**Robot vacuum and mop: product brief**

**Who and why**
- For households with hard floors, rugs and pets who want floors swept, vacuumed and wiped daily without help.
- We sell online. Transit damage and "it got stuck" returns cost us most.
- Middle price: cost matters, but not ahead of reliability.
- 60,000 a year.

**Size and mass**
- Turns on the spot within a 390 mm circle, soft sweeping parts apart.
- Passes under furniture 110 mm off the floor.
- At most 3.6 kg with no water.

**Cleaning**
- Cleaning width at least 140 mm. Reaches 5 mm beyond one flank, for skirting boards.
- 6,000 Pa suction.
- Holds 400 ml of dust and 200 ml of water.
- Below 70 dB(A) at 1 m.

**Moving about**
- Maps rooms and finds its way in the dark.
- Drives at 0.25 m/s or more and crosses 18 mm door sills.
- Notices furniture at a push of less than 5 N.
- Does not fall down stairs.

**Power**
- 14.4 V battery supply, 50 W while cleaning, 1.4 h per charge.
- Charges on our existing dock: 19 V, 1.5 A, through two sprung contacts 76 mm apart, 122 mm ahead of the robot's centre. They press upward at 12.5 mm above the floor.

**Care and safety**
- Whatever winds up hair in the main sweeping path comes out without tools.
- Dust and water are emptied from above.
- The owner can change the battery with an ordinary screwdriver.
- With the dust container out, a 12 mm test finger must not reach the fan.
- Indoor use, with dust, hair and splashes from wet floors.
- Survives a 0.8 m drop in its carton.

The designer's answer:

**What the brief asks of the machine**

I budget 3.2 kg, or 31 N. If the caster carries a fifth, each drive wheel carries 12.6 N. Rug and wet cloth may drag with 0.3 of the weight: 9.4 N, or 0.16 N m at each 35 mm wheel. An 18 mm sill is harder. The lever about its edge is √(35² − 17²) = 30.6 mm, so each wheel needs 12.6 × 30.6 = 0.39 N m for a moment.

**Design decisions**

1. **A round body, 350 mm across.** A square body that turns inside 390 mm has 276 mm sides and covers 76,000 mm²; a disc covers 119,000. The layout below fills a 350 mm disc, or 96,000 mm², so it wouldn't fit the square. The lid lies at 83 mm.

2. **A lidar turret on top.** A camera would keep the top flat, but it fails in the dark. The lidar must look over the lid, which takes the height to 100 mm. A fixed PC-ABS cage on three posts guards the head and leaves about 320 degrees of view.

3. **Heavy things around the roller.** The battery lies ahead of the axle line and loads the front caster. The bin sits directly behind the roller, the fan behind the bin, and the tank at the right rear. Air therefore runs straight back, then out through the left vent.

4. **Wheels on swinging gear cases.** A motor in line with the axle, with its gear case, is 32.6 + 16.2 = 49 mm long. Behind a wheel whose inner face is at y = 106 it would reach y = 57. Even a 390 mm body leaves only 154 mm between two such motors, and a 140 mm roller with its trough's ends (12 mm) and gear case (16) needs 168. So the motor lies ahead of the wheel, and the case swings about the motor's axis.
   - The arm is 61.1 mm long and drops 29 degrees, which is 29.6 mm at the wheel.
   - The spring pulls an estimated 17 N at 31 mm: 17 × 31 / 61.1 = 8.6 N at the tyre. That is less than the 12.6 N on it, so the robot rides on its upper stops and keeps its height.

5. **Four spur stages, 59:1.** 29/13 × 33/12 × 44/13 × 37/13 = 59. Each wheel gives 0.28 N m rated, against 0.16 needed, and 1.0 N m at its peak, against 0.39. At 82 rpm it drives at 0.30 m/s. The last wheel sees 1.0 N m / 14.8 mm = 68 N at the peak. Over 5.2 mm of module 0.8 teeth that is about 46 MPa (form factor 0.35), which acetal bears only briefly, so the motor current is limited. The output runs in a 688 ball bearing and a plain bore in the cover.

6. **A floating roller, 160 mm wide.** Fixed, it would either miss hollows or lift the wheels on rugs. Its frame pivots 44 mm ahead of the roller and lets it rise 5 mm and sink 2.3 mm. The motor drives through 6.9:1 and gives 0.047 N m at 1,200 rpm. The chevron vanes bring dirt toward the duct.

7. **A sliding air joint.** A bellows between frame and bin would fold and trap dust. Instead the duct ends in a face curved about the frame's pivot, and a soft EPDM collar slides on it.

8. **One side brush, at the right front.** Its arms are 82 mm long about an axis at y = 100, so they reach 182, 7 mm past the flank. A flat motor and a 31:1 train drive it.

9. **A fan on soft mounts.** The bought 32 W blower is rated at 6,000 Pa and leaves 18 W for everything else. It stands on three grommets and a foam ring, to keep its hum out of the chassis. Six bars in its intake leave gaps under 8 mm.

10. **A bumper round the front half.** It moves 4 mm back and swings two sprung levers out of optical gates. Pegs in V-fronted slots centre it. Its rim rises to 21.4 mm at the nose, and a 38 degree ramp below it leads up to 20.7 mm, so an 18 mm sill meets the ramp first.

11. **A metered mop.** A pump feeds six 0.6 mm jets along the cloth's leading edge. The 4 mm felt cloth is pressed by 0.3 mm, and its plate pulls off by hand. An upright front edge would stand 9.3 mm in the way of a narrow sill, so a 40 degree ramp leads up from it, and the ramp's toe hides in a groove under the chassis.

**How the pieces are made**

At 60,000 a year, moulds pay for themselves.

- Shells, ducts, bin and tank: moulded ABS, clear for bin and tank. Walls are mostly 2.0 to 2.2 mm, with 0.6 degree draft. Slides form vents and ports.
- Bumper and turret cage: moulded PC-ABS, for knocks. Bumper window: PC.
- Gear cases and hinges: PA6-GF30, for stiff shaft centres and pivots. Gears: acetal. Motor pinions: hobbed brass, because they are pressed on.
- Tyres and roller vanes: TPE moulded over their hub and core.
- Charging pads: stamped brass, nickel plated. Foam seals: die-cut or bought strip.
- Bought: motors, blower, lidar, pump, sensors, bearings, fine filter, and a 14.4 V, 6.4 Ah pack.

**Cables**

No cable crosses an endlessly turning joint. The wheel motors' leads leave close to the arms' pivots, so they hardly move. Bundles to fan and pump run round the bin well. The top's two leads have service loops and are plugged in while it is held above the chassis.

**Assembly**

1. Fit drip bar, charging pads, battery connector, cliff sensors, speaker and bumper levers to the chassis.
2. Add the side brush drive, brush module, collar, roller and guard.
3. Lay in each wheel arm, close its housing and hook its spring.
4. Fit ducts, fan, pump, lidar and main board, then set in bin and tank.
5. Build the top with turret cage, keys, bumper, front panel and lid. Lower it on and drive six screws from below.
6. Fit battery, caster, bottom cover, strip, side brush and mop.

**Service**

The guard unclips and the roller tilts out. Bin and tank lift out under the lid. For the battery, take out the side brush's screw and six cover screws.

**Check against the brief**

The changes named from here on aren't yet in the model that follows; those for stairs and push hold up its release, and so does the test on the sill.

| Target | Verdict |
|---|---|
| 390 mm turning circle | Met: 350 mm |
| 110 mm gap | Met: 100 mm |
| 3.6 kg | 3.2 kg estimated; to be weighed |
| 140 mm width, 5 mm past flank | Met: 160 and 7 mm |
| 6,000 Pa | The blower's rating; to be tested in the robot |
| 400 ml dust, 200 ml water | Met: about 450 and 240 ml |
| 70 dB(A) | To be tested |
| Maps in the dark | To be tested |
| 0.25 m/s | Met: 0.30 m/s at rated load |
| 18 mm sill | To be tested: the torque suffices, but grip may not. Square on, grip must reach 30.6 / 17 = 1.8, so the tyres' 2.4 mm lugs must hook the edge. A ramp leads the sill under the mop plate, but the cloth's soft edge stands 2 mm ahead of the ramp's foot and may fold back. If the lugs slip, they must be deeper; if the edge folds, it must be cut back to the ramp |
| Under 5 N push | About 3 N estimated at the front, to be tested; from the side the 40 degree vees make that 3 / tan 40° = 3.6 N before friction, which may take it past 5, and then they must be blunter; missed at the rear, which has no bumper and needs a contact strip that trips below 5 N, and at the turret. The strip's place round vents and dark inserts, its travel and its leads have to be worked out |
| Stairs | Missed behind: four sensors guard the front, to be tested, but none looks down behind, so it could fall on someone. Two more must watch the tail, past a trimmed mop; the fan and exhaust ducts fill much of the floor there, so the sensors' places, the openings in the mop and the leads have to be worked out |
| 14.4 V, 50 W, 1.4 h | To be tested: 14.4 × 6.4 / 50 = 1.8 h with a fresh pack. The cells hold 3.2 Ah, because 2.6 Ah ones would fall to 1.2 h at 80% capacity. These give 14.4 × 6.4 × 0.8 / 50 = 1.47 h, only 5% to spare, so an aged pack must be timed too, and the 50 W measured |
| Dock | Fit met: pads 76 mm apart, 122 mm ahead, faces at 12.5 mm; charging to be tested |
| Tool-free hair removal | Met for roller and caster roller; the side brush has one screw, but its hub lies outside the roller's path, at y = 100 against 83 |
| Emptied from above | Met: bin and tank lift straight up and out |
| Battery by screwdriver | Met: seven screws |
| Test finger | Met: intake gaps under 8 mm; only the blower's closed casing can be touched |
| Dust, hair and splashes | To be tested; the speaker's holes face the floor, and need a membrane if water gets through |
| 0.8 m carton drop | To be tested, once carton and cushions are designed |
| Middle price | Not costed; parts, moulds and assembly have to be priced before release |

**Trade-offs I accept, unless a change is named**

- The mop doesn't lift, so the owner must take it off before the robot crosses rugs. That misses "without help": will the buyer pay for a motor-driven lift, and for the room it takes? The plate lies against the chassis and can't rise, so that room has to be worked out.
- The cliff sensors and bumper cover only the front. Backing up relies on the map until the tail is guarded as above.
- The turret has no bumper of its own and can wedge under a low edge. Its cage must be sprung and trip a switch below 5 N. Only 2 mm part it from the lidar head, so its travel and the switch's place have to be worked out.
- The jets span 250 mm of a cloth about 315 mm wide; its ends rely on wicking, which is still to be tried. If they stay dry, the drip bar must reach farther out, and the mop plate's front hooks, which stand in its way, must move.
- When the right wheel hangs down, the side brush's soft tips can touch its tyre. This stays open until a trial shows whether they catch; if so, brush and wheel must stand farther apart, and the room for that has to be worked out.

design.py (build123d, millimetres) builds the pieces and their assembly, and ends with product, the parts list, where each made piece names the folder of its shop programs. Its other words: bodies: what moves as one, the first standing still; joins: how the copies of a body hold; joints: a tree, each at 0 in the pose drawn; stops: copies that meet at the end of a range; couples: gears, screws, belts and cables; followers: pushed along until they touch; rolls: how it runs on the floor; springs: their two ends; cables: drawn only; order: each copy with the way it comes from, and how far; show: about six seconds of the product at work; along: threaded on before the wire is fixed; bends: pressed aside as the other moves; in_place: wound, tied or threaded where it sits; limbs: a latch, tab or flap that bends as part of its piece; yearly: how many are made in a year; spec: the ratings, loads, sizes and flows of such a product; turn: leaves its place by turning; drives: what moves each axis. Part 1 of 4:

FILE: design.py
"""Robot vacuum and mop with a lidar turret. The nose points to -x, the robot's right is +y."""

import functools
import math

from build123d import *


# Mouldings
WALL = 2.2
THIN = 2.0
DRAFT = 0.6
LEAN = math.tan(math.radians(DRAFT))
SHUT_OFF, PASS_OFF = 5, 3  # lean of the edges along which cavity and core shut on each other: at the parting, and at windows and notches
COVE, RIB_COVE, SHOULDER = 1.1, 0.6, 2.2  # radii inside the corners of walls, at the roots of ribs, and outside
SIDES = (-1, 1)  # left, right

# Thread-forming screws 2.2 and 2.9: pilot, clearance hole, boss
S_PILOT, S_CLEAR, S_BOSS = 1.75, 2.6, 5.0
L_PILOT, L_CLEAR, L_BOSS = 2.3, 3.4, 6.4
CLAMPED = 2  # under the head of a 2.2 x 6.5 screw, for two diameters of thread
WELL_D = 7.2  # screw well, for a PH1 driver

# Body
BODY_R = 175
CORE_R = 166  # chassis and deck behind the bumper
COVER_LO, FLOOR_LO, FLOOR = 10.6, 13, 15.2
SKIRT_LO = 20.6
DECK_LO, DECK = 75.6, 77.8
LID_LO, TOP = 80.7, 83
REAR_X = 5  # where the rear wall begins
CHEEK_X, DECK_PARTING = -11, DECK_LO + 1  # foot of the cheeks' leaning edge, behind the bumper
PANEL_R = 161.6
SEAM_X, SEAM_BEND_Y, SEAM_END, SEAM_R, SEAM_GAP = -72, 118, (-29, 160), 24, 0.8
NOTCH_X, NOTCH_R = 152, 100
NUB = 6
VENT_X, VENT_Z, VENT_SLOTS, VENT_SLOT = (21, 72), (31, 64), 6, 2.4
INSERT_X, INSERT_Z = (80, 112), (31, 64)
DECK_SCREWS = [(-14, -156), (-14, 156), (104, -58), (162, 33)]
BAY_SCREWS = [(-82, -52), (-82, 52)]
DECK_BOSS_LO = 66
PANEL_HOOKS = [(-135, 50), (-88, 112), (-54, 146)]  # each side
HOOK_W, HOOK_T, BARB, CATCH_Z = 6, 1.5, 0.55, DECK_LO - 2.5
MAIN_SWITCH_AT = (-12, 62)
MAGNET_AT, MAGNET, MAGNET_GAP = (142, 0), (8, 2), 0.3  # a pair holds the lid shut with 6 N
CATCH_L, CATCH_T, CATCH_GAP, CATCH_REACH, CATCH_SWING = 22, 2.7, 0.4, 0.8, 3  # sprung arms of the deck that click over bin and tank
SHELL_GATE, CHASSIS_GATE, BIN_GATE = (-8, 0), (60, 0), (50, 0)

# Turret and keys
TURRET_X, TURRET_R, TURRET_TOP = -70, 35, 100
SURROUND_R, SLOT_Z, POST_ANGLE = 41.5, (85.5, 94.5), 11
TURRET_SCREWS = [(TURRET_X + 38.6 * math.cos(math.radians(a)), 38.6 * math.sin(math.radians(a))) for a in (0, 120, 240)]
KEY_X, KEY_PITCH, KEY_D, KEY_OVAL, KEY_TRAVEL = -138, 17, 8, (38, 19), 1.3
LAMPS = [(-121, y) for y in (-14.5, 0, 14.5)]
KEY_BOARD, KEY_BOARD_Z, KEY_BOARD_T = (-145, -108, -24, 24), 69, 1.2
KEY_BOARD_SCREWS = [(KEY_X, -19.5), (KEY_X, 19.5), (-113, 19.5)]

# Lid hinges
HINGE_X, HINGE_Y, HINGE_W, HINGE_PIN, LID_OPEN = -83, 82, 16, 3, 95
SPOKE = 3.2
HINGE_Z = DECK_LO - SPOKE / 2
NECK_R = (14.6, 18)
FOOT_Z, FOOT_SCREWS_X = (71.2, 75.4), (-59, -50)
BRACKET_Z, BRACKET_T, BRACKET_PITCH = 69.8, 2.6, 29

# Bumper
BUMPER_Z, BUMPER_END_X, BUMPER_TRAVEL = (17, 80.4), -2, 4
BUMPER_RAMP = (1.8, 3.3)  # under the rim
NOSE_RIM, NOSE_RIM_X = 21.4, (-92, -30)  # the rim rises toward the nose and passes over a 20 mm step
NOSE_RAMP, NOSE_SPAN = ((157.6, COVER_LO), (170.4, 20.7)), (126, 234)  # the strip's 38 degree ramp lifts the nose onto the step
LIP_R, LIP_LO = 162.2, 78.1
WINDOW_Z, WINDOW_END_X, WINDOW_LAP, BUMPER_WALL = (29, 69), -23, 2.2, 2.4
GATE_SHELF = (15, 4.4, 2)  # behind the window's upper edge; its gate stands clear of the bumper there: width, depth, thickness
PEG_R, PEG_D, PEG_ANGLES = 157, 4, (125, 162, 198, 235)
PEG_VEE, BUMPER_SIDE = 40, 2.5  # half angle of the slots' fronts, which centre the bumper, and its side travel
LEVER_AT, LEVER_Z, LEVER_T, LEVER_L = (-146, 56), 25, 3.6, 30
LEVER_SPRING_ARM, LEVER_SPRING_L, LEVER_SWING = 16, 13, 11
PADDLE_L, PADDLE_Y = 33, (-2.2, 0.8)  # its edge leaves the beam after 1.5 degrees
LEVER_STOP = (24, 0.45)  # along the paddle, and the gap to it while the bumper is on
LEVER_SPRING, WHEEL_SPRING = (4.5, 0.45), (6.4, 0.8)  # outside, wire
GATE_X, GATE_TAB, TAB_Z = -112, 8.5, 20.2  # TAB_Z: seat of the screw tabs of switches, pump and fittings
GATE_SCREWS = [(GATE_X, s * LEVER_AT[1] + GATE_TAB) for s in SIDES]
STRIP_R, STRIP_EDGE_R, RAMP_WALL = 146, 169.4, 1.6
STRIP_SCREWS = [(r, 180 + s * a) for r, a in ((151.5, 10), (150.5, 37), (162, 68)) for s in SIDES]  # radius, angle
COVER_SCREWS = [(x, s * y) for x, y in ((-54, 40), (-66, 80), (-112, 20)) for s in SIDES]
COVER_SEAT = 11.8

# Spur gears, 20 degree involute: module, teeth, profile shift
SHIFT, BACKLASH = 0.35, 0.12
PINION = (0.5, 13, SHIFT)
GEAR_1 = ((0.5, 29, -SHIFT), (0.6, 12, SHIFT))  # wheel, pinion
GEAR_2 = ((0.6, 33, -SHIFT), (0.6, 13, SHIFT))
GEAR_3 = ((0.6, 44, -SHIFT), (0.8, 13, SHIFT))
AXLE_GEAR = (0.8, 37, -SHIFT)
ROLLER_GEAR = (0.6, 37, SHIFT)
SIDE_PINION = (0.4, 11, SHIFT)
SIDE_GEAR = ((0.4, 60, -SHIFT), (0.5, 10, SHIFT))
SIDE_OUTPUT = (0.5, 57, -SHIFT)
PINION_W, GEAR_PIN, GEAR_BORE = 4.4, 2, 2.12
GATE_STUB = 0.35  # room for what the gate leaves on a hub's end
CAN_SHAFT, FLAT_SHAFT = 2.3, 2
CAN_KNURL, FLAT_KNURL = 2.4, 2.07  # over the crests of the motors' knurled shafts
CAN_BORE, FLAT_BORE, LEAD_IN = 2.36, 2.03, 0.4  # of the pinions, which are pressed on while the shaft's rear end stands on an anvil


def centres(a, b):
    return a[0] * (a[1] + b[1]) / 2


# Gear cases: x runs from the motor to the output, z from the motor's face to the cover
SHAFT_1 = centres(PINION, GEAR_1[0])
SHAFT_2 = SHAFT_1 + centres(GEAR_1[1], GEAR_2[0])
SHAFT_3 = SHAFT_2 + centres(GEAR_2[1], GEAR_3[0])
ARM_L = SHAFT_3 + centres(GEAR_3[1], AXLE_GEAR)
ROLLER_TRAIN_L = SHAFT_2 + centres(GEAR_2[0], ROLLER_GEAR)
CASE_T, CASE_H, CASE_WALL, EAR_D, EAR_STEP = 2.4, 13.8, 1.7, 6, 8.4
LOW, HIGH, GEAR_TOP, PIN_Z = (3.2, 7), (7.6, 11.4), 13, 1.1
CAN_D, CAN_BOSS, CAN_PITCH = 27.7, 10, 16  # 365 and 385 motors
FLAT_D, FLAT_BOSS, FLAT_PITCH = 24.4, 6, 17  # 300 motor
SQUARE, SIDE_SQUARE = 6, 5.2

# Wheels and suspension
WHEEL_R, WHEEL_W, RIM_R, TREAD_R, LUGS = 35, 18, 29.5, 32.6, 20
ARM_Y, ARM_R, ARM_DROP = 125, 18, 29
ARM_EARS = [(x, s * y) for x, y in ((19, 20.5), (ARM_L, 21)) for s in SIDES]
SLEEVE_D, TRUNNION_D = 31.6, 8
HORN, HORN_R, HORN_EYE, HORN_PIN = (-8, 31), 3.6, 2.4, (-13, 28.5)
ARCH = (-81, 37.5, 104.4, 144.4)  # room in the wheel housing
ARCH_ROOF, ARCH_FOOT = 59, 18.2
ARCH_SCREWS = [(-44, 153), (17, 153), (46, 113)]
SPRING_Y, SPRING_Z = ARM_Y + CASE_H + CASE_T / 2, WHEEL_R + HORN[1]
SPRING_POST_X, SPRING_POST_T = 10, 3.8
SPRING_X, SPRING_END_X = HORN[0] + HORN_EYE / 2 - ARM_L, SPRING_POST_X + SPRING_POST_T  # the hooks bear in the horn's eye and behind the post
SPRING_L = SPRING_END_X - SPRING_X
DROP_SWITCH_AT, DROP_SWITCH_Z, DROP_SWITCH_T = (-55, 132.5), 66.2, 5  # where the plunger leaves the switch
DROP_SWITCH, DROP_SWITCH_HOLE, DROP_STROKE = (0, 6.5, -10.2, 2.8), (3.4, -6), 2

# Caster
CASTER_X, CASTER_TRAIL, CASTER_R, CASTER_W, CASTER_PIN = -134, 9, 10, 14, 3
SOCKET_R, SOCKET_TOP, STEM_D, STEM_Z, STEM_MOUTH, STEM_DOME = 23, 32, 4, (22, 48), 31, 0.6  # the stem bears on its domed tip
CASTER_HOLE_R, FORK_LO = 20.2, FLOOR_LO + 0.3  # cover and strip close under the fork's rim, and keep it in
AXLE_FINGER, AXLE_BARB = (1.6, 9), 0.4  # thickness, length: roller and axle pull out by hand
SKID_Y, SKID = 24.3, [(-142.5, COVER_LO), (-134, 4.6), (-127, 4.6), (-120, COVER_LO)]  # lifts the caster onto a step

# Main roller and its floating frame
ROLLER_R, ROLLER_Y, VANES = 20, (-77, 83), 5
CORE_D, CORE_BORE = 19.05, 15.05
TROUGH_R, TROUGH_Y, TROUGH_LO, CHEEK = 22, (-82, 90), 13, 4
FRAME_PIVOT, FRAME_LIFT, FRAME_DROP, FRAME_PIN = (-44, 24), 6.5, 3, 3
MOUTH_R, MOUTH_T, MOUTH_Y, MOUTH_Z = 70.8, 1.2, 37.5, (7, 56.5)  # curved about the pivot
DUCT_X, DUCT_Y, DUCT_Z = FRAME_PIVOT[0] + MOUTH_R - MOUTH_T, 28, (22, 41)
LUG_DEPTH, ROLLER_TILT = 5.6, 8
DRIVE_SQUARE, DRIVE_LAND, DRIVE_SOCKET = 9, 3.5, 9.35  # the play lets the roller tilt out
DRIVE_BEARING, DRIVE_BEARING_Z = (15, 21, 4), 1.2  # 6702: bore, outside, width
TRAIN_SLOPE, TRAIN_R = 48, (16, 14.3)
TRAIN_EARS, TRAIN_LUGS = [(12, -18.8), (12, 18.8), (47, 16.8)], [(29, -20), (29, 20.5)]
GUARD_Z, GUARD_HOOKS_Y = (4.5, 6.5), (-60, 66)
GUARD_RAMP = (-41, 10.9)  # its toe hides above the bottom cover, and leads sills under the guard
SOFT_HOOK, SOFT_BARB, RETURN = (5, 1.4), 0.45, 0.55  # width and thickness, catch, and rise of the ramp under it: guard and mop plate pull off by hand
SOFT_ROOT = 5.8  # width of their windows, from which the hooks taper
CLAMP_X, CLAMP_PEG, CLAMPS_Y = -52.5, 5, (TROUGH_Y[0] + 7.8, TROUGH_Y[1] - 7.8)
CRADLE_TOP = FRAME_PIVOT[1] + FRAME_PIN / 2 + 0.1
FRAME_STOP_X = 12

# Side brush
BRUSH_AT, BRUSH_MOTOR_AT, BRUSH_REACH, BRUSH_ARMS = (-105, 100), (-96, 87.5), 82, 3  # the tips pass the flank by 7
SIDE_Z = (20, 22, 32, 34)  # plate and roof, below and above
SIDE_JOURNAL = 5  # the output gear's, in the roof
SIDE_TEETH_Z, SIDE_MOTOR_SHAFT = (22.5, 25.5), 7.4  # the output gear's teeth pass under the pinion, in which the motor's shaft ends
SIDE_PIN_Z = 18.8
SIDE_EARS = [(-127, 80), (-85, 100)]

# Battery, boards and sensors
PACK, PACK_X, BAY_TOP = (38, 135, 38), -82.5, 52
BAY_ROOF = BAY_TOP + WALL
PACK_CONTACTS, CONNECTOR = (-80, -62.5), (18, 7)
BOARD_Z, BOARD_T, BOARD_R, BOARD_REAR, BOARD_Y, BOARD_NOTCH = 58, 1.6, 159, -92, 105, (-108, 38)
BOARD_SCREWS = [(x, s * y) for x, y in ((-147, 12), (-122, 66), (-98, 46)) for s in SIDES]
BOARD_REST = (-112, -93.5)  # takes the push on the fan's plug
PAD_AT, PAD, PAD_T, PAD_TAB = (-122, 38), 20, 0.46, (4.8, 10)
CLIFFS, CLIFF = [(151.5, a) for a in (128.5, 164.5, 195.5, 231.5)], (8, 18)
EYES, EYE_Z, EYE_TAB = [(159, 141, 1), (159, 180, 1), (159, 219, -1)], 45, 12.5  # radius, angle, side of the tab
EYE_TAB_W, EYE_HORN = 6, 7.5  # the tab lies between two horns of this length
WALL_EYE_AT = (-42, 156.5)
SPEAKER_AT, SPEAKER_D = (-92, -88), 28
LIDAR_EARS, LIDAR_SEAT = [(x, s * y) for x, y in ((-96, 30), (-66, 41)) for s in SIDES], 62
LIDAR_R, LIDAR_BELT_Z, LIDAR_BELT_R, LIDAR_SPAN, LIDAR_BEARING = 31, 72.6, (28, 3.5), 46, 45

# Air path
BIN, BIN_R, BIN_REAR_R, BIN_LO = (33, 91, -98, 98), 6, 16, FLOOR  # the larger rear corners let the bin and its lid in one way only
BIN_TAB = (54, 20, 9)  # peels the lid off: x, width, reach
LATCH_Y, LATCH_W, LATCH_Z = 49, 17, 65.6
LATCH_WINDOW, LATCH_RIB = 9.2, 7.4  # widths at the top
BIN_LATCHES = [(x, out, s * LATCH_Y) for x, out in zip(BIN[:2], SIDES) for s in SIDES]  # wall, outward, y
COLLAR, COLLAR_END, COLLAR_FLARE, COLLAR_NOTCH = (-27.4, 27.4, 22.6, 42), BIN[0] + 0.85, 35, 34.5
COLLAR_T, COLLAR_PRESS = 0.9, 0.3  # its wall, of 40 Shore A, and the press of its lip on the duct's mouth
COLLAR_KNEE, COLLAR_LIP = 29.8, 55  # where its level floor turns down into the lower lip, and by how much
FILTER_Y, FILTER_Z, FILTER_X = 55, (BIN_LO + THIN, 72.6), (70, 71.5, 74.5, 84.5)  # mesh, sponge, pleats
GASKET_T, GASKET_GAP = 3, 1.9  # foam strip round the fine filter, and its room at the floor
FLAP_Z, FLAP_DROP, FLAP_SEAM, FLAP_T, FLAP_OPEN = 43, 22, 7, 1, 70
FLAP_X = BIN[0] + THIN + (DECK_LO - FLAP_Z) * LEAN
OUTLET_Y, OUTLET_Z, OUTLET_SEAL_T, FILTER_SEAL_T = 26, (19.5, 36), 3, 4
HOOD_X, HOOD_R, HOOD_TOP, HOOD_EARS = 92.3, 30, 39, [(128, -34), (128, 34)]
GRILLE_X, GRILLE_T, GRILLE_PITCH, GRILLE_BARS = (95, 103), 1.5, 8, 6  # keeps fingers from the fan while the bin is out
FAN_X, FAN_Z, FAN_TURN, FAN_EAR_Z = 129, 43, -25, 48
FAN_EARS, GROMMET_T = [(105, 39), (105, -39), (149.5, 39.5)], 1.5
FAN_POST_TOP = FAN_EAR_Z + 2 * GROMMET_T - 0.4
EXHAUST_R, EXHAUST_TOP, EXHAUST_SEAL_T = (138, 163), 61, 3
FAN_MOUTH, EXHAUST_GAP = (24.5, 39, FAN_Z + 1.5, FAN_Z + 13), (-30, -32)  # in the fan's frame: the mouth, its face and the duct's
PLENUM_R, PLENUM_ANGLES, PLENUM_TOP = (151.5, 170.8), (-81, -63.5), 67  # behind the left vent
EXHAUST_EARS = [(134, -24), (134, -55)]  # radius, angle
UNDER_BOSS = 10.2

# Water and mop
TANK_R, TANK_LO, TANK_WALL, TANK_CORNER, TANK_ENDS = 168, 28, 1.8, (96, 103), (43, 47)
TANK_RESTS = [(60, 108), (60, 150), (104, 60), (146, 62), (112, 106)]
FILLER_AT, FILLER_D, TANK_GRIP = (125, 72), 18, (78, 126)
VALVE_AT, PUMP_X, NOZZLE_AT, WATER_Z = (58, 122), 88, (128, 54), 21
PUMP_SCREWS = [(PUMP_X, VALVE_AT[1] + s * 10) for s in SIDES]
ELBOW_LUG = 7.5
ELBOW_SCREWS = [(VALVE_AT[0], VALVE_AT[1] - ELBOW_LUG), (NOZZLE_AT[0] + ELBOW_LUG, NOZZLE_AT[1])]
MOP_X, MOP_R, CLOTH_T, MOP_Z = 48, 166, 4, 3.7  # the plate presses the cloth's pile to the floor
MOP_RAMP = (37, 144)  # toe and half width of the plate's ramp, which leads sills under it; the toe hides in a groove under the chassis
MOP_TAB, TAPE = (174, 30), (25, 100, 1.5)  # finger tab at the tail: reach, width; the tapes lie in recesses
BAR_X, BAR_BORE, BAR_WALL, JET_D = 66, 2.4, 1.4, 0.6  # six jets meter the pump's strokes evenly onto the cloth's leading edge
JETS = [(BAR_X, y) for y in range(-125, 126, 50)]
SPOUT_Z = MOP_Z + THIN + 0.5
BAR_PEGS = [(BAR_X + 4.2, y) for y in (-115, 115)]
MOP_HOOKS = [(x, s * y) for x, y in ((66, 138), (104, 78)) for s in SIDES]
MOP_TAPES = [(84, s * 60) for s in SIDES]
CATCHES = {"left bin catch": ((BIN[0], -62), 0), "right bin catch": ((BIN[0], 84), 0),  # root, and the way it leans
           "front tank catch": ((TANK_ENDS[0], 146), 0), "rear tank catch": ((112, TANK_ENDS[1]), 90)}


# ---------------------------------------------------------------- sketches and features
def polar(r, angle, about=(0, 0)):
    return about[0] + r * math.cos(math.radians(angle)), about[1] + r * math.sin(math.radians(angle))


def rect(x0, x1, y0, y1, r=0):
    with BuildSketch() as s:
        with Locations(((x0 + x1) / 2, (y0 + y1) / 2)):
            RectangleRounded(abs(x1 - x0), abs(y1 - y0), r) if r else Rectangle(abs(x1 - x0), abs(y1 - y0))
    return s.sketch


def patch(at, length, width, r=0):
    return rect(at[0] - length / 2, at[0] + length / 2, at[1] - width / 2, at[1] + width / 2, r)


def grown(box, by):
    return box[0] - by, box[1] + by, box[2] - by, box[3] + by


def discs(d, *places):
    with BuildSketch() as s:
        with Locations(*(places or [(0, 0)])):
            Circle(d / 2)
    return s.sketch


def outline(*points):
    """A polygon; a corner with a third number is rounded to that radius."""
    turn = sum(a[0] * b[1] - a[1] * b[0] for a, b in zip(points, points[1:] + points[:1]))
    with BuildSketch() as s:
        Polygon(*[p[:2] for p in (points if turn > 0 else points[::-1])], align=None)
        for x, y, r in (p for p in points if len(p) > 2):
            fillet(s.vertices().sort_by_distance((x, y, 0))[0], r)
    return s.sketch


def sector(r0, r1, a0, a1):
    with BuildSketch() as s:
        with BuildLine():
            CenterArc((0, 0), r1, a0, a1 - a0)
            CenterArc((0, 0), r0, a0, a1 - a0)
            Line(polar(r0, a0), polar(r1, a0))
            Line(polar(r0, a1), polar(r1, a1))
        make_face()
    return s.sketch


def link(a, ra, b, rb):
    """Two circles and the tangents between them."""
    way = math.degrees(math.atan2(b[1] - a[1], b[0] - a[0]))
    open_by = math.degrees(math.acos((ra - rb) / math.dist(a, b)))
    with BuildSketch() as s:
        with BuildLine():
            CenterArc(a, ra, way + open_by, 360 - 2 * open_by)
            CenterArc(b, rb, way - open_by, 2 * open_by)
            for turn in (way + open_by, way - open_by):
                Line(polar(ra, turn, a), polar(rb, turn, b))
        make_face()
    return s.sketch


def rounded(sketch, r, where=lambda v: True):
    with BuildSketch() as s:
        add(sketch)
        fillet([v for v in s.vertices() if where(v)], r)
    return s.sketch


def teeth(module, count, shift):
    """A spur gear's outline, with a tooth on +x."""
    involute = lambda a: math.tan(a) - a
    pressure, pitch = math.radians(20), module * count / 2
    base, tip, root = pitch * math.cos(pressure), pitch + module * (1 + shift), pitch - module * (1.25 - shift)
    thick = module * (math.pi / 2 + 2 * shift * math.tan(pressure)) - BACKLASH / 2
    half = lambda r: math.degrees(thick / (2 * pitch) + involute(pressure) - involute(math.acos(min(base / r, 1))))
    foot = base if base > root + 0.05 else root
    flank, edges = (foot, 0.55 * foot + 0.45 * tip, tip), []
    for k in range(count):
        a, step = 360 * k / count, 360 / count
        edges += [Edge.make_three_point_arc(*[polar(r, a + s * half(r)) for r in flank]) for s in SIDES]
        edges += [Edge.make_line(polar(root, a + s * half(foot)), polar(foot, a + s * half(foot))) for s in SIDES if foot > root]
        edges += [Edge.make_line(polar(tip, a - half(tip)), polar(tip, a + half(tip))), Edge.make_line(polar(root, a + half(foot)), polar(root, a + step - half(foot)))]
    return Face(Wire.combine(edges)[0])


def prisms(sketches, z0, z1, draft=0.0, on=Plane.XY):
    """Extrusions that have the sketch's size at z0 and narrow toward z1 by the draft."""
    solids = []
    for face in [f for s in (sketches if isinstance(sketches, list) else [sketches]) for f in s.faces()]:
        solid = Solid.extrude(face.moved(Location((0, 0, z0))), (0, 0, z1 - z0))
        if draft:
            walls = [f for f in solid.faces() if abs(f.normal_at().Z) < 0.5]
            solid = solid.draft(walls, Plane((0, 0, z0), z_dir=(0, 0, z1 - z0)), draft)
        solids.append(solid.moved(on.location))
    return solids


def pad(sketches, z0, z1, draft=0.0, on=Plane.XY):
    add(prisms(sketches, z0, z1, draft, on))


def pocket(sketches, z0, z1, draft=0.0, on=Plane.XY):
    add(prisms(sketches, z0, z1, draft, on), mode=Mode.SUBTRACT)


def rim_at(solid, z):
    return solid.edges().filter_by(lambda e: all(abs((e @ t).Z - z) < 1e-3 for t in (0, 0.5, 1)))


def tub(sketch, z0, z1, r, draft=DRAFT):
    """A drafted extrusion that is rounded at its closed end, z1: the outside of a shell, or its room."""
    solid = prisms(sketch, z0, z1, draft)[0]
    return solid.fillet(r, rim_at(solid, z1))


def footed(solids, z, r=RIB_COVE):
    """Walls or ribs that stand on a floor or hang from a roof at the height z, each with a fillet round its root."""
    floor, ribs = Solid.make_box(500, 500, 1, Plane((-250, -250, z - 1 if solids[0].center().Z > z else z))), []
    for solid in solids:
        both = floor.fuse(solid)
        ribs.append(both.fillet(r, rim_at(both, z).filter_by(lambda e: e.length < 499)).cut(floor))
    return ribs


def rib(sketches, z0, z1, r=RIB_COVE):
    add(footed(prisms(sketches, z0, z1, DRAFT), z0, r))


def turned(*profile, at=(0, 0)):
    """The profile (radius, z) revolved about the upright through a point."""
    return Solid.revolve(outline(*profile).face().moved(Plane.XZ.location), 360, Axis.Z).moved(Location(at))


def ring(bore, outside, z0, z1):
    return turned((bore / 2, z0), (outside / 2, z0), (outside / 2, z1), (bore / 2, z1))


def root(r, z, cove):
    """The start of a boss's profile, with a fillet where it leaves the wall at the height z."""
    return (0, z - 0.5), (r + cove + 0.05, z - 0.5), (r + cove + 0.05, z), (r, z, cove)


def post(at, base, top, d, pilot):
    """A screw boss on a wall. A tall one is cored from the wall's far side."""
    flare = (top - base) * LEAN
    if top - base <= 12:
        return turned(*root(d / 2 + flare, base, RIB_COVE), (d / 2, top), (0, top), at=at), turned((0, base - 1.4), (pilot / 2, base - 1.4), (pilot / 2, top), (0, top), at=at)
    neck = top - 8
    return (turned(*root(3.7 + flare, base, RIB_COVE), (3.7, neck - 1), (d / 2 + 0.1, neck + 1), (d / 2, top), (0, top), at=at),
            turned((0, base - WALL), (2 + flare, base - WALL), (2, neck - 2), (pilot / 2, neck - 0.5), (pilot / 2, top), (0, top), at=at))


def well(at, base, top):
    """A hollow tower with a screw's seat under its top."""
    flare, r = (top - base) * LEAN, WELL_D / 2
    return (turned(*root(r + 1.8 + flare, base, COVE - 0.2), (r + 1.8, top), (0, top), at=at),
            turned((0, base - WALL), (r + flare + 0.03, base - WALL), (r, top - WALL, RIB_COVE), (L_CLEAR / 2, top - WALL), (L_CLEAR / 2, top), (0, top), at=at))


def hanger(at, roof, end, d, pilot, into=1.2):
    """A screw boss that hangs from a roof."""
    return (turned((0, roof), (d / 2 + (roof - end) * LEAN, roof), (d / 2, end), (0, end), at=at),
            turned((0, roof + into), (pilot / 2, roof + into), (pilot / 2, end), (0, end), at=at))


def bosses(pairs):
    add([boss for boss, _ in pairs])
    add([hole for _, hole in pairs], mode=Mode.SUBTRACT)


def cradle(x, z, d, end):
    """A pivot's seat in a wall, opening toward the height end."""
    spread = abs(end - z) * math.tan(math.radians(1.5))
    return discs(d, (x, z)) + outline((x - d / 2, z), (x + d / 2, z), (x + d / 2 + spread, end), (x - d / 2 - spread, end))


def both(point):
    return [(point[0], s * point[1]) for s in SIDES]


ACROSS = Plane((0, 0, 0), x_dir=(1, 0, 0), z_dir=(0, -1, 0))  # sketch in x and z, heights along -y
ALONG = Plane.YZ  # sketch in y and z, heights along +x
TRAIN = Plane((polar(ROLLER_TRAIN_L, 180 - TRAIN_SLOPE)[0], TROUGH_Y[0], ROLLER_R + polar(ROLLER_TRAIN_L, 180 - TRAIN_SLOPE)[1]),
              x_dir=(math.cos(math.radians(TRAIN_SLOPE)), 0, -math.sin(math.radians(TRAIN_SLOPE))), z_dir=(0, -1, 0))
LIDAR_MOTOR_AT = polar(LIDAR_SPAN, LIDAR_BEARING, (TURRET_X, 0))
PEGS = [polar(PEG_R, a) for a in PEG_ANGLES]
EYE_PLACES = [(polar(r, a), a, tab) for r, a, tab in EYES] + [(WALL_EYE_AT, 90, -1)]
EYE_SCREWS = [polar(EYE_TAB, a + 90 * tab, at) for at, a, tab in EYE_PLACES]
SWITCH_SCREW = (DROP_SWITCH_AT[0] + DROP_SWITCH_HOLE[0], DROP_SWITCH_AT[1] + DROP_SWITCH_HOLE[1])
SPEAKER_HOLES = [SPEAKER_AT, *[polar(r, 360 * k / n, SPEAKER_AT) for r, n in ((4.8, 6), (9.6, 12)) for k in range(n)]]


def side_shaft():
    """Where the side brush's middle gear meshes with both its neighbours."""
    a, b, span = centres(SIDE_PINION, SIDE_GEAR[0]), centres(SIDE_GEAR[1], SIDE_OUTPUT), math.dist(BRUSH_AT, BRUSH_MOTOR_AT)
    way = math.atan2(BRUSH_AT[1] - BRUSH_MOTOR_AT[1], BRUSH_AT[0] - BRUSH_MOTOR_AT[0])
    return polar(a, math.degrees(way + math.acos((a * a + span * span - b * b) / (2 * a * span))), BRUSH_MOTOR_AT)


def bearing_of(a, b):
    return math.degrees(math.atan2(b[1] - a[1], b[0] - a[0]))


def meshed(phase, driver, follower, way=0):
    """The follower's angle at which a gap of its own faces the driver's tooth."""
    return way + 180 + 180 / follower[1] - (phase - way) * driver[1] / follower[1]


SIDE_SHAFT = side_shaft()
SIDE_MOTOR_TURN = bearing_of(BRUSH_MOTOR_AT, SIDE_SHAFT) + 90


# ---------------------------------------------------------------- top shell, lid, turret, bumper
def ahead_of_seam(gap):
    """All that lies ahead of the seam between front panel and lid, moved back by gap."""
    way = bearing_of((SEAM_X, SEAM_BEND_Y), SEAM_END)
    bend = (SEAM_X + gap, SEAM_BEND_Y - gap * math.tan(math.radians(90 - way) / 2))
    far = polar(120, way, bend)
    return rounded(outline((-200, far[1]), far, bend, (bend[0], -bend[1]), (far[0], -far[1]), (-200, -far[1])), SEAM_R - gap, lambda v: abs(v.X - bend[0]) < 0.01)


def key_oval(by=0.0):
    reach = (KEY_OVAL[0] - KEY_OVAL[1]) / 2
    return link((KEY_X, -reach), KEY_OVAL[1] / 2 + by, (KEY_X, reach), KEY_OVAL[1] / 2 + by)


def tank_plan(by=0.0):
    (cx, cy), (ex, ey) = TANK_CORNER, TANK_ENDS
    corner = outline((ex - by, cy - by), (cx - by, cy - by), (cx - by, ey - by), (200, ey - by), (200, 200), (ex - by, 200))
    plan = rounded(corner & discs(2 * (TANK_R + by)), 5 + by, lambda v: math.dist((v.X, v.Y), TANK_CORNER) > 10)
    return rounded(plan, 8 - by, lambda v: math.dist((v.X, v.Y), TANK_CORNER) < 10)


def bin_plan(by=0.0):
    plan = rounded(rect(*grown(BIN, by)), BIN_REAR_R + by, lambda v: v.X > BIN[1] - 5)
    return rounded(plan, BIN_R + by, lambda v: v.X < BIN[0] + 5)


def bin_tab(by=0.0):
    x, width, reach = BIN_TAB
    return rect(x - width / 2 - by, x + width / 2 + by, BIN[2] - reach - by, BIN[2] + 4, 3)


def catch_place(at, way):
    """x runs from the catch's root to its tip, y toward what it holds."""
    return Pos(*at) * Rot(0, 0, way - 90)


def catch_nose(place):
    """Leans over the edge of bin or tank, with a ramp above and below."""
    reach, rise = CATCH_REACH, CATCH_REACH + CATCH_GAP
    section = outline((-CATCH_GAP - 0.5, DECK - CATCH_GAP), (-CATCH_GAP, DECK - CATCH_GAP), (reach, DECK + reach), (reach, DECK + reach + 0.3), (-CATCH_GAP, DECK + reach + 0.3 + rise), (-CATCH_GAP - 0.5, DECK + reach + 0.3 + rise))
    return place * prisms(section, CATCH_L - 6, CATCH_L, 0, ALONG)[0]


def peg_slot(at):
    """The springs push the bumper's peg into the vee at its front."""
    r, vee = PEG_D / 2, math.radians(PEG_VEE)
    tip, half, back = -r / math.sin(vee), r + BUMPER_SIDE, r + BUMPER_TRAVEL
    shoulder = tip + half / math.tan(vee)
    return Pos(*at) * rounded(outline((tip, 0), (shoulder, -half), (back, -half), (back, half), (shoulder, half)), 1)


def cheek_x(z):
    return CHEEK_X - (z - SKIRT_LO) * math.tan(math.radians(SHUT_OFF))


def ahead_of_cheeks():
    """All that lies under the deck and ahead of the cheeks' edge."""
    return prisms(outline((-300, 0), (cheek_x(0), 0), (cheek_x(DECK_PARTING), DECK_PARTING), (-300, DECK_PARTING)), -300, 300, 0, ACROSS)[0]


def shell_body():
    """The rear wall, and the cheeks that run on behind the bumper's ends."""
    cheeks = prisms(rect(cheek_x(DECK_PARTING) - (DECK_PARTING - SKIRT_LO) * LEAN, REAR_X + 2, -CORE_R - 2.6, CORE_R + 2.6), SKIRT_LO, DECK, DRAFT)[0]
    return [*prisms(discs(2 * BODY_R) & rect(REAR_X, 200, -200, 200), SKIRT_LO, LID_LO, DRAFT), cheeks - ahead_of_cheeks()]


def shell_room():
    plan = (discs(2 * (BODY_R - WALL)) & rect(REAR_X + WALL, 200, -200, 200)) + rect(-22, 20, -CORE_R - 0.6, CORE_R + 0.6)
    return tub(rounded(plan, 1.35, lambda v: v.X < 20), SKIRT_LO, DECK_LO, 0.7)  # small radii, so that the wall's face doesn't sink


def wall_face(inset):
    """A cone that lies a little inside the rear wall's outer face."""
    return turned((0, SKIRT_LO), (BODY_R - inset, SKIRT_LO), (BODY_R - inset - (TOP - SKIRT_LO) * LEAN, TOP), (0, TOP))


def wall_openings(side):
    """Vent slots, the shallow field they lie in, and the opening for the dark insert."""
    pitch = (VENT_Z[1] - VENT_Z[0]) / VENT_SLOTS
    slots = [patch((sum(VENT_X) / 2, VENT_Z[0] + (k + 0.5) * pitch), VENT_X[1] - VENT_X[0] - 4, VENT_SLOT, 0.8) for k in range(VENT_SLOTS)]
    through = prisms([*slots, rect(*INSERT_X, *INSERT_Z, 2.5)], -side * 185, -side * 120, 0, ACROSS)
    return [*through, prisms(rect(*VENT_X, *VENT_Z, 2.5), -side * 185, -side * 140, 0, ACROSS)[0] - wall_face(0.5)]


def make_top_shell():
    lift = math.radians(FRAME_LIFT)
    stop_z = FRAME_PIVOT[1] + (DUCT_Z[1] + THIN - FRAME_PIVOT[1]) / math.cos(lift) + (FRAME_STOP_X + 1 - FRAME_PIVOT[0]) * math.tan(lift)
    with BuildPart() as shell:
        add(shell_body())
        add(shell_room(), mode=Mode.SUBTRACT)
        pocket((discs(2 * (BODY_R - WALL) - 1.4) & rect(REAR_X + WALL + 0.4, 200, -200, 200)) + rect(-10, 20, -PANEL_R, PANEL_R), LID_LO, DECK)
        pad(discs(2 * CORE_R) & rect(-200, REAR_X + 1.5, -200, 200), DECK_LO, DECK)
        pad(patch((BODY_R - 5, 0), NUB, NUB, 2), DECK, LID_LO)  # nub in the finger notch
        pocket(patch((BODY_R - 5, 0), NUB - 3.4, NUB - 3.4, 0.8), DECK_LO, LID_LO - 1.8, DRAFT)
        pad(discs(4.4, SHELL_GATE), DECK, LID_LO)  # pad for the sprue
        add([cut for s in SIDES for cut in wall_openings(s)], mode=Mode.SUBTRACT)
        # tab over the inlet collar, and stop for the brush frame
        rib(rect(BIN[0] - 3, BIN[0] - 0.8, 0.8 - COLLAR_NOTCH, COLLAR_NOTCH - 0.8), DECK_LO, COLLAR[3] + 5)
        rib(patch((FRAME_STOP_X, 0), 2 + 2 * (DECK_LO - stop_z) * LEAN, 12), DECK_LO, stop_z)
        # openings in the deck
        pocket([bin_plan(CATCH_GAP), bin_tab(0.6), tank_plan(CATCH_GAP), discs(2 * LIDAR_R + 4, (TURRET_X, 0)), patch(MAIN_SWITCH_AT, 8.4, 14.4),
                discs(S_CLEAR, *TURRET_SCREWS), discs(4, *both((KEY_X, KEY_PITCH / 2))), discs(3, *LAMPS),
                *[rect(HINGE_X + 13.6, FOOT_SCREWS_X[1] + 7, s * (HINGE_Y - HINGE_W / 2 - 0.6), s * (HINGE_Y + HINGE_W / 2 + 0.6), 1) for s in SIDES],
                *[peg_slot(at) for at in PEGS],
                *[patch((sum(BIN[:2]) / 2, s * LATCH_Y), BIN[1] - BIN[0] + 4.2, LATCH_W + 1.2) for s in SIDES],
                *[rect(x - HOOK_W / 2 - 0.3, x + HOOK_W / 2 + 0.3, s * (y - 2.5), s * (y + 0.05)) for x, y in PANEL_HOOKS for s in SIDES]], DECK + 1, DECK_LO - 1)
        pocket(discs(4.8, *TURRET_SCREWS), DECK_LO, DECK - CLAMPED)
        # catches for bin and tank, each freed by a slot, and the seat of the lid's magnet
        for place in [catch_place(*catch) for catch in CATCHES.values()]:
            back = -CATCH_GAP - CATCH_T
            pocket(place * (rect(0, CATCH_L + 1.5, back - 1.6, back) + rect(CATCH_L, CATCH_L + 1.5, back, 0)), DECK + 1, DECK_LO - 1)
            pad(place * rect(-4, CATCH_L, back, -CATCH_GAP), DECK, DECK + 2 * CATCH_REACH + CATCH_GAP + 0.3)
            add(catch_nose(place))
        pad(discs(MAGNET[0] + 3.6, MAGNET_AT), DECK_LO, DECK - MAGNET[1] - 1.6)
        pocket(discs(MAGNET[0] + 0.1, MAGNET_AT), DECK, DECK - MAGNET[1])
        # under the deck: catches for the front panel, ribs, bosses
        pad([rect(x - HOOK_W / 2 - 0.3, x + HOOK_W / 2 + 0.3, s * (y + 0.05), s * (y + 1.65)) for x, y in PANEL_HOOKS for s in SIDES], DECK_LO, CATCH_Z)
        pad([rect(x - 0.7, x + 0.7, -92, 92) for x in (2, 24)] + [rect(2, 24, -0.7, 0.7)] + [rect(-150, -100, s * 60 - 0.7, s * 60 + 0.7) for s in SIDES], DECK_LO, DECK_LO - 2.8)
        tall = ([hanger(at, DECK_LO, DECK_BOSS_LO, L_BOSS, L_PILOT, 0.5) for at in DECK_SCREWS + BAY_SCREWS]
                + [hanger(at, DECK_LO, KEY_BOARD_Z + KEY_BOARD_T, S_BOSS, S_PILOT) for at in KEY_BOARD_SCREWS])
        bosses([(footed([boss], DECK_LO)[0], hole) for boss, hole in tall]
               + [hanger((HINGE_X, s * HINGE_Y + t * BRACKET_PITCH / 2), DECK_LO, BRACKET_Z + BRACKET_T, S_BOSS, S_PILOT, WALL) for s in SIDES for t in SIDES])
    return shell.part


def make_rear_insert():
    """The left one; turned over about x it is the right one."""
    inner = BODY_R - WALL - (INSERT_Z[1] + 2 - SKIRT_LO) * LEAN
    with BuildPart() as insert:
        pad(rect(*grown((*INSERT_X, *INSERT_Z), -0.1), 2.4), 120, 185, 0, ACROSS)
        add(ring(2 * inner - 1, 2 * inner + 4.2, 0, TOP), mode=Mode.INTERSECT)
        add(prisms(rect(*grown((*INSERT_X, *INSERT_Z), 2), 3), 120, 185, 0, ACROSS)[0] & ring(2 * inner - 2.4, 2 * inner, 0, TOP))  # flange
    return insert.part


def make_front_panel():
    plan = (discs(2 * PANEL_R) & ahead_of_seam(-SEAM_GAP / 2)) - discs(2 * SURROUND_R + 1, (TURRET_X, 0))
    with BuildPart() as panel:
        pad(rounded(plan, 0.8, lambda v: v.X > SEAM_X + 30), LID_LO, TOP)
        chamfer(panel.faces().sort_by(Axis.Z)[-1].edges(), 0.6)
        pocket([key_oval(0.15), discs(2, *LAMPS)], TOP, LID_LO)
        # ribs that stand on the deck, and snap hooks
        pad([rect(x0, x1, s * y - 0.75, s * y + 0.75) for x0, x1, y in ((-146, -108, 28), (-140, -80, 45), (-120, -76, 92), (-96, -76, 107)) for s in SIDES], LID_LO, DECK)
        for x, y in PANEL_HOOKS:
            for s in SIDES:
                hook = [(y - HOOK_T - 0.1, LID_LO), (y, LID_LO), (y, CATCH_Z), (y + 0.05 + BARB, CATCH_Z), (y + 0.05 + BARB, CATCH_Z - 0.4), (y - 0.2, CATCH_Z - 2), (y - HOOK_T, CATCH_Z - 2)]
                add(prisms(outline(*[(s * u, v) for u, v in hook]), x - HOOK_W, x + HOOK_W, 0, ALONG)[0] & prisms(patch((x, s * y), HOOK_W, 8), LID_LO, 70, DRAFT)[0])
    return panel.part


def make_lid():
    plan = (discs(2 * BODY_R - 1.2) & rect(REAR_X - 0.6, 200, -200, 200)) + discs(2 * PANEL_R)
    plan = plan - ahead_of_seam(SEAM_GAP / 2) - discs(2 * SURROUND_R + 1, (TURRET_X, 0)) - discs(2 * NOTCH_R, (NOTCH_X + NOTCH_R, 0))
    plan = rounded(plan, 22, lambda v: v.X > NOTCH_X and 30 < abs(v.Y) < 70)
    plan = rounded(plan, 1.5, lambda v: abs(v.X - REAR_X) < 1 and abs(v.Y) > CORE_R)
    with BuildPart() as lid:
        pad(plan, LID_LO, TOP)
        chamfer(lid.faces().sort_by(Axis.Z)[-1].edges(), 0.5)
        chamfer(lid.faces().sort_by(Axis.Z)[0].edges(), 1)  # clears the front panel as it opens
        # room for the shell's gate, ribs and hinge bosses
        pocket(discs(6, SHELL_GATE), LID_LO, LID_LO + 0.5)
        ribs = [rect(x - 0.6, x + 0.6, -y, y) for x, y in ((-22, 150), (24, 156))] + [rect(-48, 132, y - 0.6, y + 0.6) for y in (-38, 38)] + [rect(24, 122, y - 0.6, y + 0.6) for y in (-110, 110)]
        pad(ribs, LID_LO, DECK + 0.6)
        pad(discs(MAGNET[0] + 2.6, MAGNET_AT) - discs(MAGNET[0] + 0.1, MAGNET_AT), LID_LO, DECK + MAGNET_GAP)  # seat of the magnet
        pad(discs(MAGNET[0] + 1, MAGNET_AT), LID_LO, DECK + MAGNET_GAP + MAGNET[1])
        bosses([hanger((x, s * HINGE_Y), LID_LO, FOOT_Z[1], S_BOSS + 1, S_PILOT, 0.6) for x in FOOT_SCREWS_X for s in SIDES])
    return lid.part


def make_hinge_arm():
    """Gooseneck about its pivot."""
    low, high = FOOT_Z[0] - HINGE_Z, FOOT_Z[1] - HINGE_Z
    spoke = link((0, 0), SPOKE / 2, polar(sum(NECK_R) / 2 - 0.3, -LID_OPEN), SPOKE / 2)
    profile = sector(*NECK_R, -LID_OPEN, 0) + spoke + rect(NECK_R[0] + 0.4, FOOT_SCREWS_X[1] + 4.5 - HINGE_X, low, high)
    profile += outline(polar(NECK_R[1] - 0.5, -21), (FOOT_SCREWS_X[0] - 2.6 - HINGE_X, low), (NECK_R[0] + 1, low))  # gusset
    with BuildPart() as arm:
        for s in SIDES:
            pad(profile, 0, s * HINGE_W / 2, DRAFT)
            pad(discs(HINGE_PIN), s * (HINGE_W / 2 - 1), s * (HINGE_W / 2 + 3.2))
        pocket(discs(S_CLEAR, *[(x - HINGE_X, 0) for x in FOOT_SCREWS_X]), -3, 3, 0, ACROSS)
    return arm.part


def make_hinge_bracket():
    gap = HINGE_W / 2 + 0.25
    with BuildPart() as bracket:
        pad(rect(-8, 4.5, -BRACKET_PITCH / 2 - 3.5, BRACKET_PITCH / 2 + 3.5, 2) - rect(-5, 10, -gap, gap), BRACKET_Z, BRACKET_Z + BRACKET_T)
        pad([rect(-4, 4, s * gap, s * (gap + 2.6)) for s in SIDES], BRACKET_Z + BRACKET_T, DECK_LO - 0.3)
        pocket(cradle(0, HINGE_Z, HINGE_PIN + 0.15, DECK_LO), -gap - 4, gap + 4, 0, ACROSS)
        pocket(discs(S_CLEAR, *both((0, BRACKET_PITCH / 2))), BRACKET_Z, DECK_LO)
        pocket(discs(4.6, *both((0, BRACKET_PITCH / 2))), BRACKET_Z, BRACKET_Z + BRACKET_T - CLAMPED)
    return bracket.part


SCAN_SLOTS = [(a + POST_ANGLE / 2, a + 120 - POST_ANGLE / 2) for a in (60, 180, 300)]  # between the three posts


def slot_cores():
    cone = turned((0, DECK), (TURRET_R + 1.3, DECK), (TURRET_R + 0.05, SLOT_Z[1]), (0, SLOT_Z[1]))  # leans 4 degrees where it shuts on the cavity
    return [core & cone for core in prisms([sector(TURRET_R - 6, TURRET_R + 3, *span) for span in SCAN_SLOTS], DECK, SLOT_Z[1], 1)]

def make_turret_cage():
    r, (sill, lintel) = TURRET_R, SLOT_Z
    with BuildPart() as cage:
        add(turned((0, TURRET_TOP), (r - 0.1, TURRET_TOP), (r, lintel), (r + 1.3, sill), (SURROUND_R - 0.1, TOP - 0.2), (SURROUND_R, DECK), (SURROUND_R - 1.6, DECK),
                   (SURROUND_R - 1.7, TOP - 1.6), (r - 1, sill - 1.6), (r - 2, lintel), (r - 2.1, TURRET_TOP - THIN), (0, TURRET_TOP - THIN)))
        fillet(cage.faces().sort_by(Axis.Z)[-1].edges(), 1.8)
        add(slot_cores(), mode=Mode.SUBTRACT)
        pocket([sector(r - 3, r + 6, a0 + 0.7, a1 - 0.7) for a0, a1 in SCAN_SLOTS], lintel, sill, 1)
        bosses([hanger((x - TURRET_X, y), TOP - 0.2, DECK, 4.4, S_PILOT, 0) for x, y in TURRET_SCREWS])
    return cage.part


def make_key_panel():
    with BuildPart() as panel:
        pad(key_oval(), LID_LO, TOP, 1)
        chamfer(panel.faces().sort_by(Axis.Z)[-1].edges(), 0.4)
        pad(key_oval(1.4), DECK, LID_LO, 1)  # skirt between deck and front panel
        pocket(key_oval(-1.2), DECK, LID_LO, 1)
        pocket(discs(KEY_D + 0.5, *both((KEY_X, KEY_PITCH / 2))), TOP, LID_LO)
    return panel.part


def make_key():
    r, stop, foot = KEY_D / 2, DECK + KEY_TRAVEL, KEY_BOARD_Z + KEY_BOARD_T + 5
    with BuildPart() as key:
        add(turned((0, TOP), (r - 0.5, TOP), (r, TOP - 0.5), (r, LID_LO), (r + 1.2, LID_LO), (r + 1.2, stop), (r - 0.2, stop), (r - 1.2, LID_LO - 0.6), (r - 1.25, TOP - 1.6),
                   (1.2, TOP - 1.6), (1.1, foot), (0, foot)))
    return key.part


def bumper_r(z):
    return BODY_R - (z - BUMPER_Z[0]) * LEAN


def window_field(by=0.0):
    return prisms(rect(*grown((-200, WINDOW_END_X, *WINDOW_Z), by), 4 + by), -200, 200, 0, ACROSS)[0]


def bumper_plan():
    return prisms(rect(-200, BUMPER_END_X, -200, 200), BUMPER_Z[0], TOP, DRAFT)[0]


def bumper_band(inside, outside):
    """A shell between two depths under the bumper's face."""
    heights = (WINDOW_Z[0] - 3, WINDOW_Z[1] + 3)
    return turned(*[(bumper_r(z) - inside, z) for z in heights], *[(bumper_r(z) - outside, z) for z in heights[::-1]])


def bumper_inside():
    low, high = BUMPER_Z
    return [(bumper_r(high) - 3.9, LIP_LO), (bumper_r(high - 3.6) - BUMPER_WALL, high - 3.6), (BODY_R - BUMPER_WALL, low)]


def under_rim():
    """All that lies below the bumper's raised rim."""
    (front, back), low = NOSE_RIM_X, BUMPER_Z[0]
    return prisms(outline((-200, 0), (-200, NOSE_RIM), (front, NOSE_RIM), (back, low), (back, 0)), -200, 200, 0, ACROSS)[0]


def rim_lead_in():
    """A chamfer inside the rim, which presses the levers back as the top goes on."""
    r = bumper_r(NOSE_RIM) - BUMPER_WALL
    return turned((0, NOSE_RIM - 0.5), (r + 1.3, NOSE_RIM - 0.5), (r - 0.2, NOSE_RIM + 1.6), (0, NOSE_RIM + 1.6)) & prisms(rect(-200, NOSE_RIM_X[0] - 10, -200, 200), 0, TOP)[0]


def make_bumper():
    (low, high), (run, rise) = BUMPER_Z, BUMPER_RAMP
    with BuildPart() as bumper:
        add(turned((BODY_R - run, low), (bumper_r(low + rise), low + rise), (bumper_r(high - 2.6), high - 2.6), (bumper_r(high) - 2.8, high), (LIP_R, high), (LIP_R, LIP_LO), *bumper_inside()))
        add(bumper_plan(), mode=Mode.INTERSECT)
        add([under_rim(), rim_lead_in()], mode=Mode.SUBTRACT)
        add([window_field() & bumper_band(BUMPER_WALL / 2, -2), window_field(-WINDOW_LAP) & bumper_band(5, -2)], mode=Mode.SUBTRACT)  # rebate and opening for the window
        pocket(rect(-GATE_SHELF[0] / 2 - 0.4, GATE_SHELF[0] / 2 + 0.4, WINDOW_Z[1] - 4, WINDOW_Z[1]), -BODY_R, -CORE_R, 0, ALONG)  # notch in the lap for the window's shelf
        # tongues under the front panel, with pegs that run in the deck's slots
        pad([sector(PEG_R - 3.5, LIP_R + 1, a - 2.5, a + 2.5) for a in PEG_ANGLES], LIP_LO, high)
        pad([sector(PEG_R + 4, CORE_R - 1, a - 2, a + 2) for a in PEG_ANGLES], DECK, LIP_LO)
        pad(discs(PEG_D, *PEGS), LIP_LO, LIP_LO - 2.9)
    return bumper.part


def make_bumper_window():
    edge = [(0, 0.15), (BUMPER_WALL / 2, 0.3), (BUMPER_WALL / 2, WINDOW_LAP + 0.25), (BUMPER_WALL, WINDOW_LAP + 0.4)]  # depth, inset: the welding lap
    section = [(depth, WINDOW_Z[0] + inset) for depth, inset in edge] + [(depth, WINDOW_Z[1] - inset) for depth, inset in edge[::-1]]
    with BuildPart() as window:
        add(turned(*[(bumper_r(z) - depth, z) for depth, z in section]) & window_field(-0.1))
        add(bumper_band(5, BUMPER_WALL / 2) - window_field(-WINDOW_LAP - 0.2), mode=Mode.SUBTRACT)
        (width, depth, thick), r, top = GATE_SHELF, bumper_r(WINDOW_Z[1]), WINDOW_Z[1] - 0.1
        shelf = turned((r - 0.05, top - 0.06), (r - depth, top), (r - depth, top - thick), (r - 0.05, top - thick - 0.06))
        add(shelf & prisms(rect(-width / 2, width / 2, 0, TOP), -BODY_R, -CORE_R, DRAFT, ALONG)[0])
    return window.part


# ---------------------------------------------------------------- chassis and underside
def cliff_windows(by=0.0, inward=0.0):
    return [Pos(*polar(r - inward / 2, a)) * Rot(0, 0, a) * patch((0, 0), CLIFF[0] + 2 * by + inward, CLIFF[1] + 2 * by) for r, a in CLIFFS]


def arch_seats():
    """Each wheel arm's two bearings: the wall's inner and outer y, and the journal's diameter."""
    return [(ARCH[2] - THIN, ARCH[2], SLEEVE_D), (ARCH[3], ARCH[3] + THIN, TRUNNION_D)]


def seat_sides(d, land, top):
    """The leaning outline that a cradle of the chassis shares with its notch in the wheel housing."""
    half = d / 2 + land
    foot = half + (top - FLOOR) * math.tan(math.radians(PASS_OFF))
    return outline((-ARM_L - foot, FLOOR), (-ARM_L + foot, FLOOR), (-ARM_L + half, top), (-ARM_L - half, top))


def rim_flare():
    """The inside of the chassis' rear rim, from its top down to the floor."""
    return (BODY_R - 2, SKIRT_LO), (CORE_R + 1.1, FLOOR, 3)
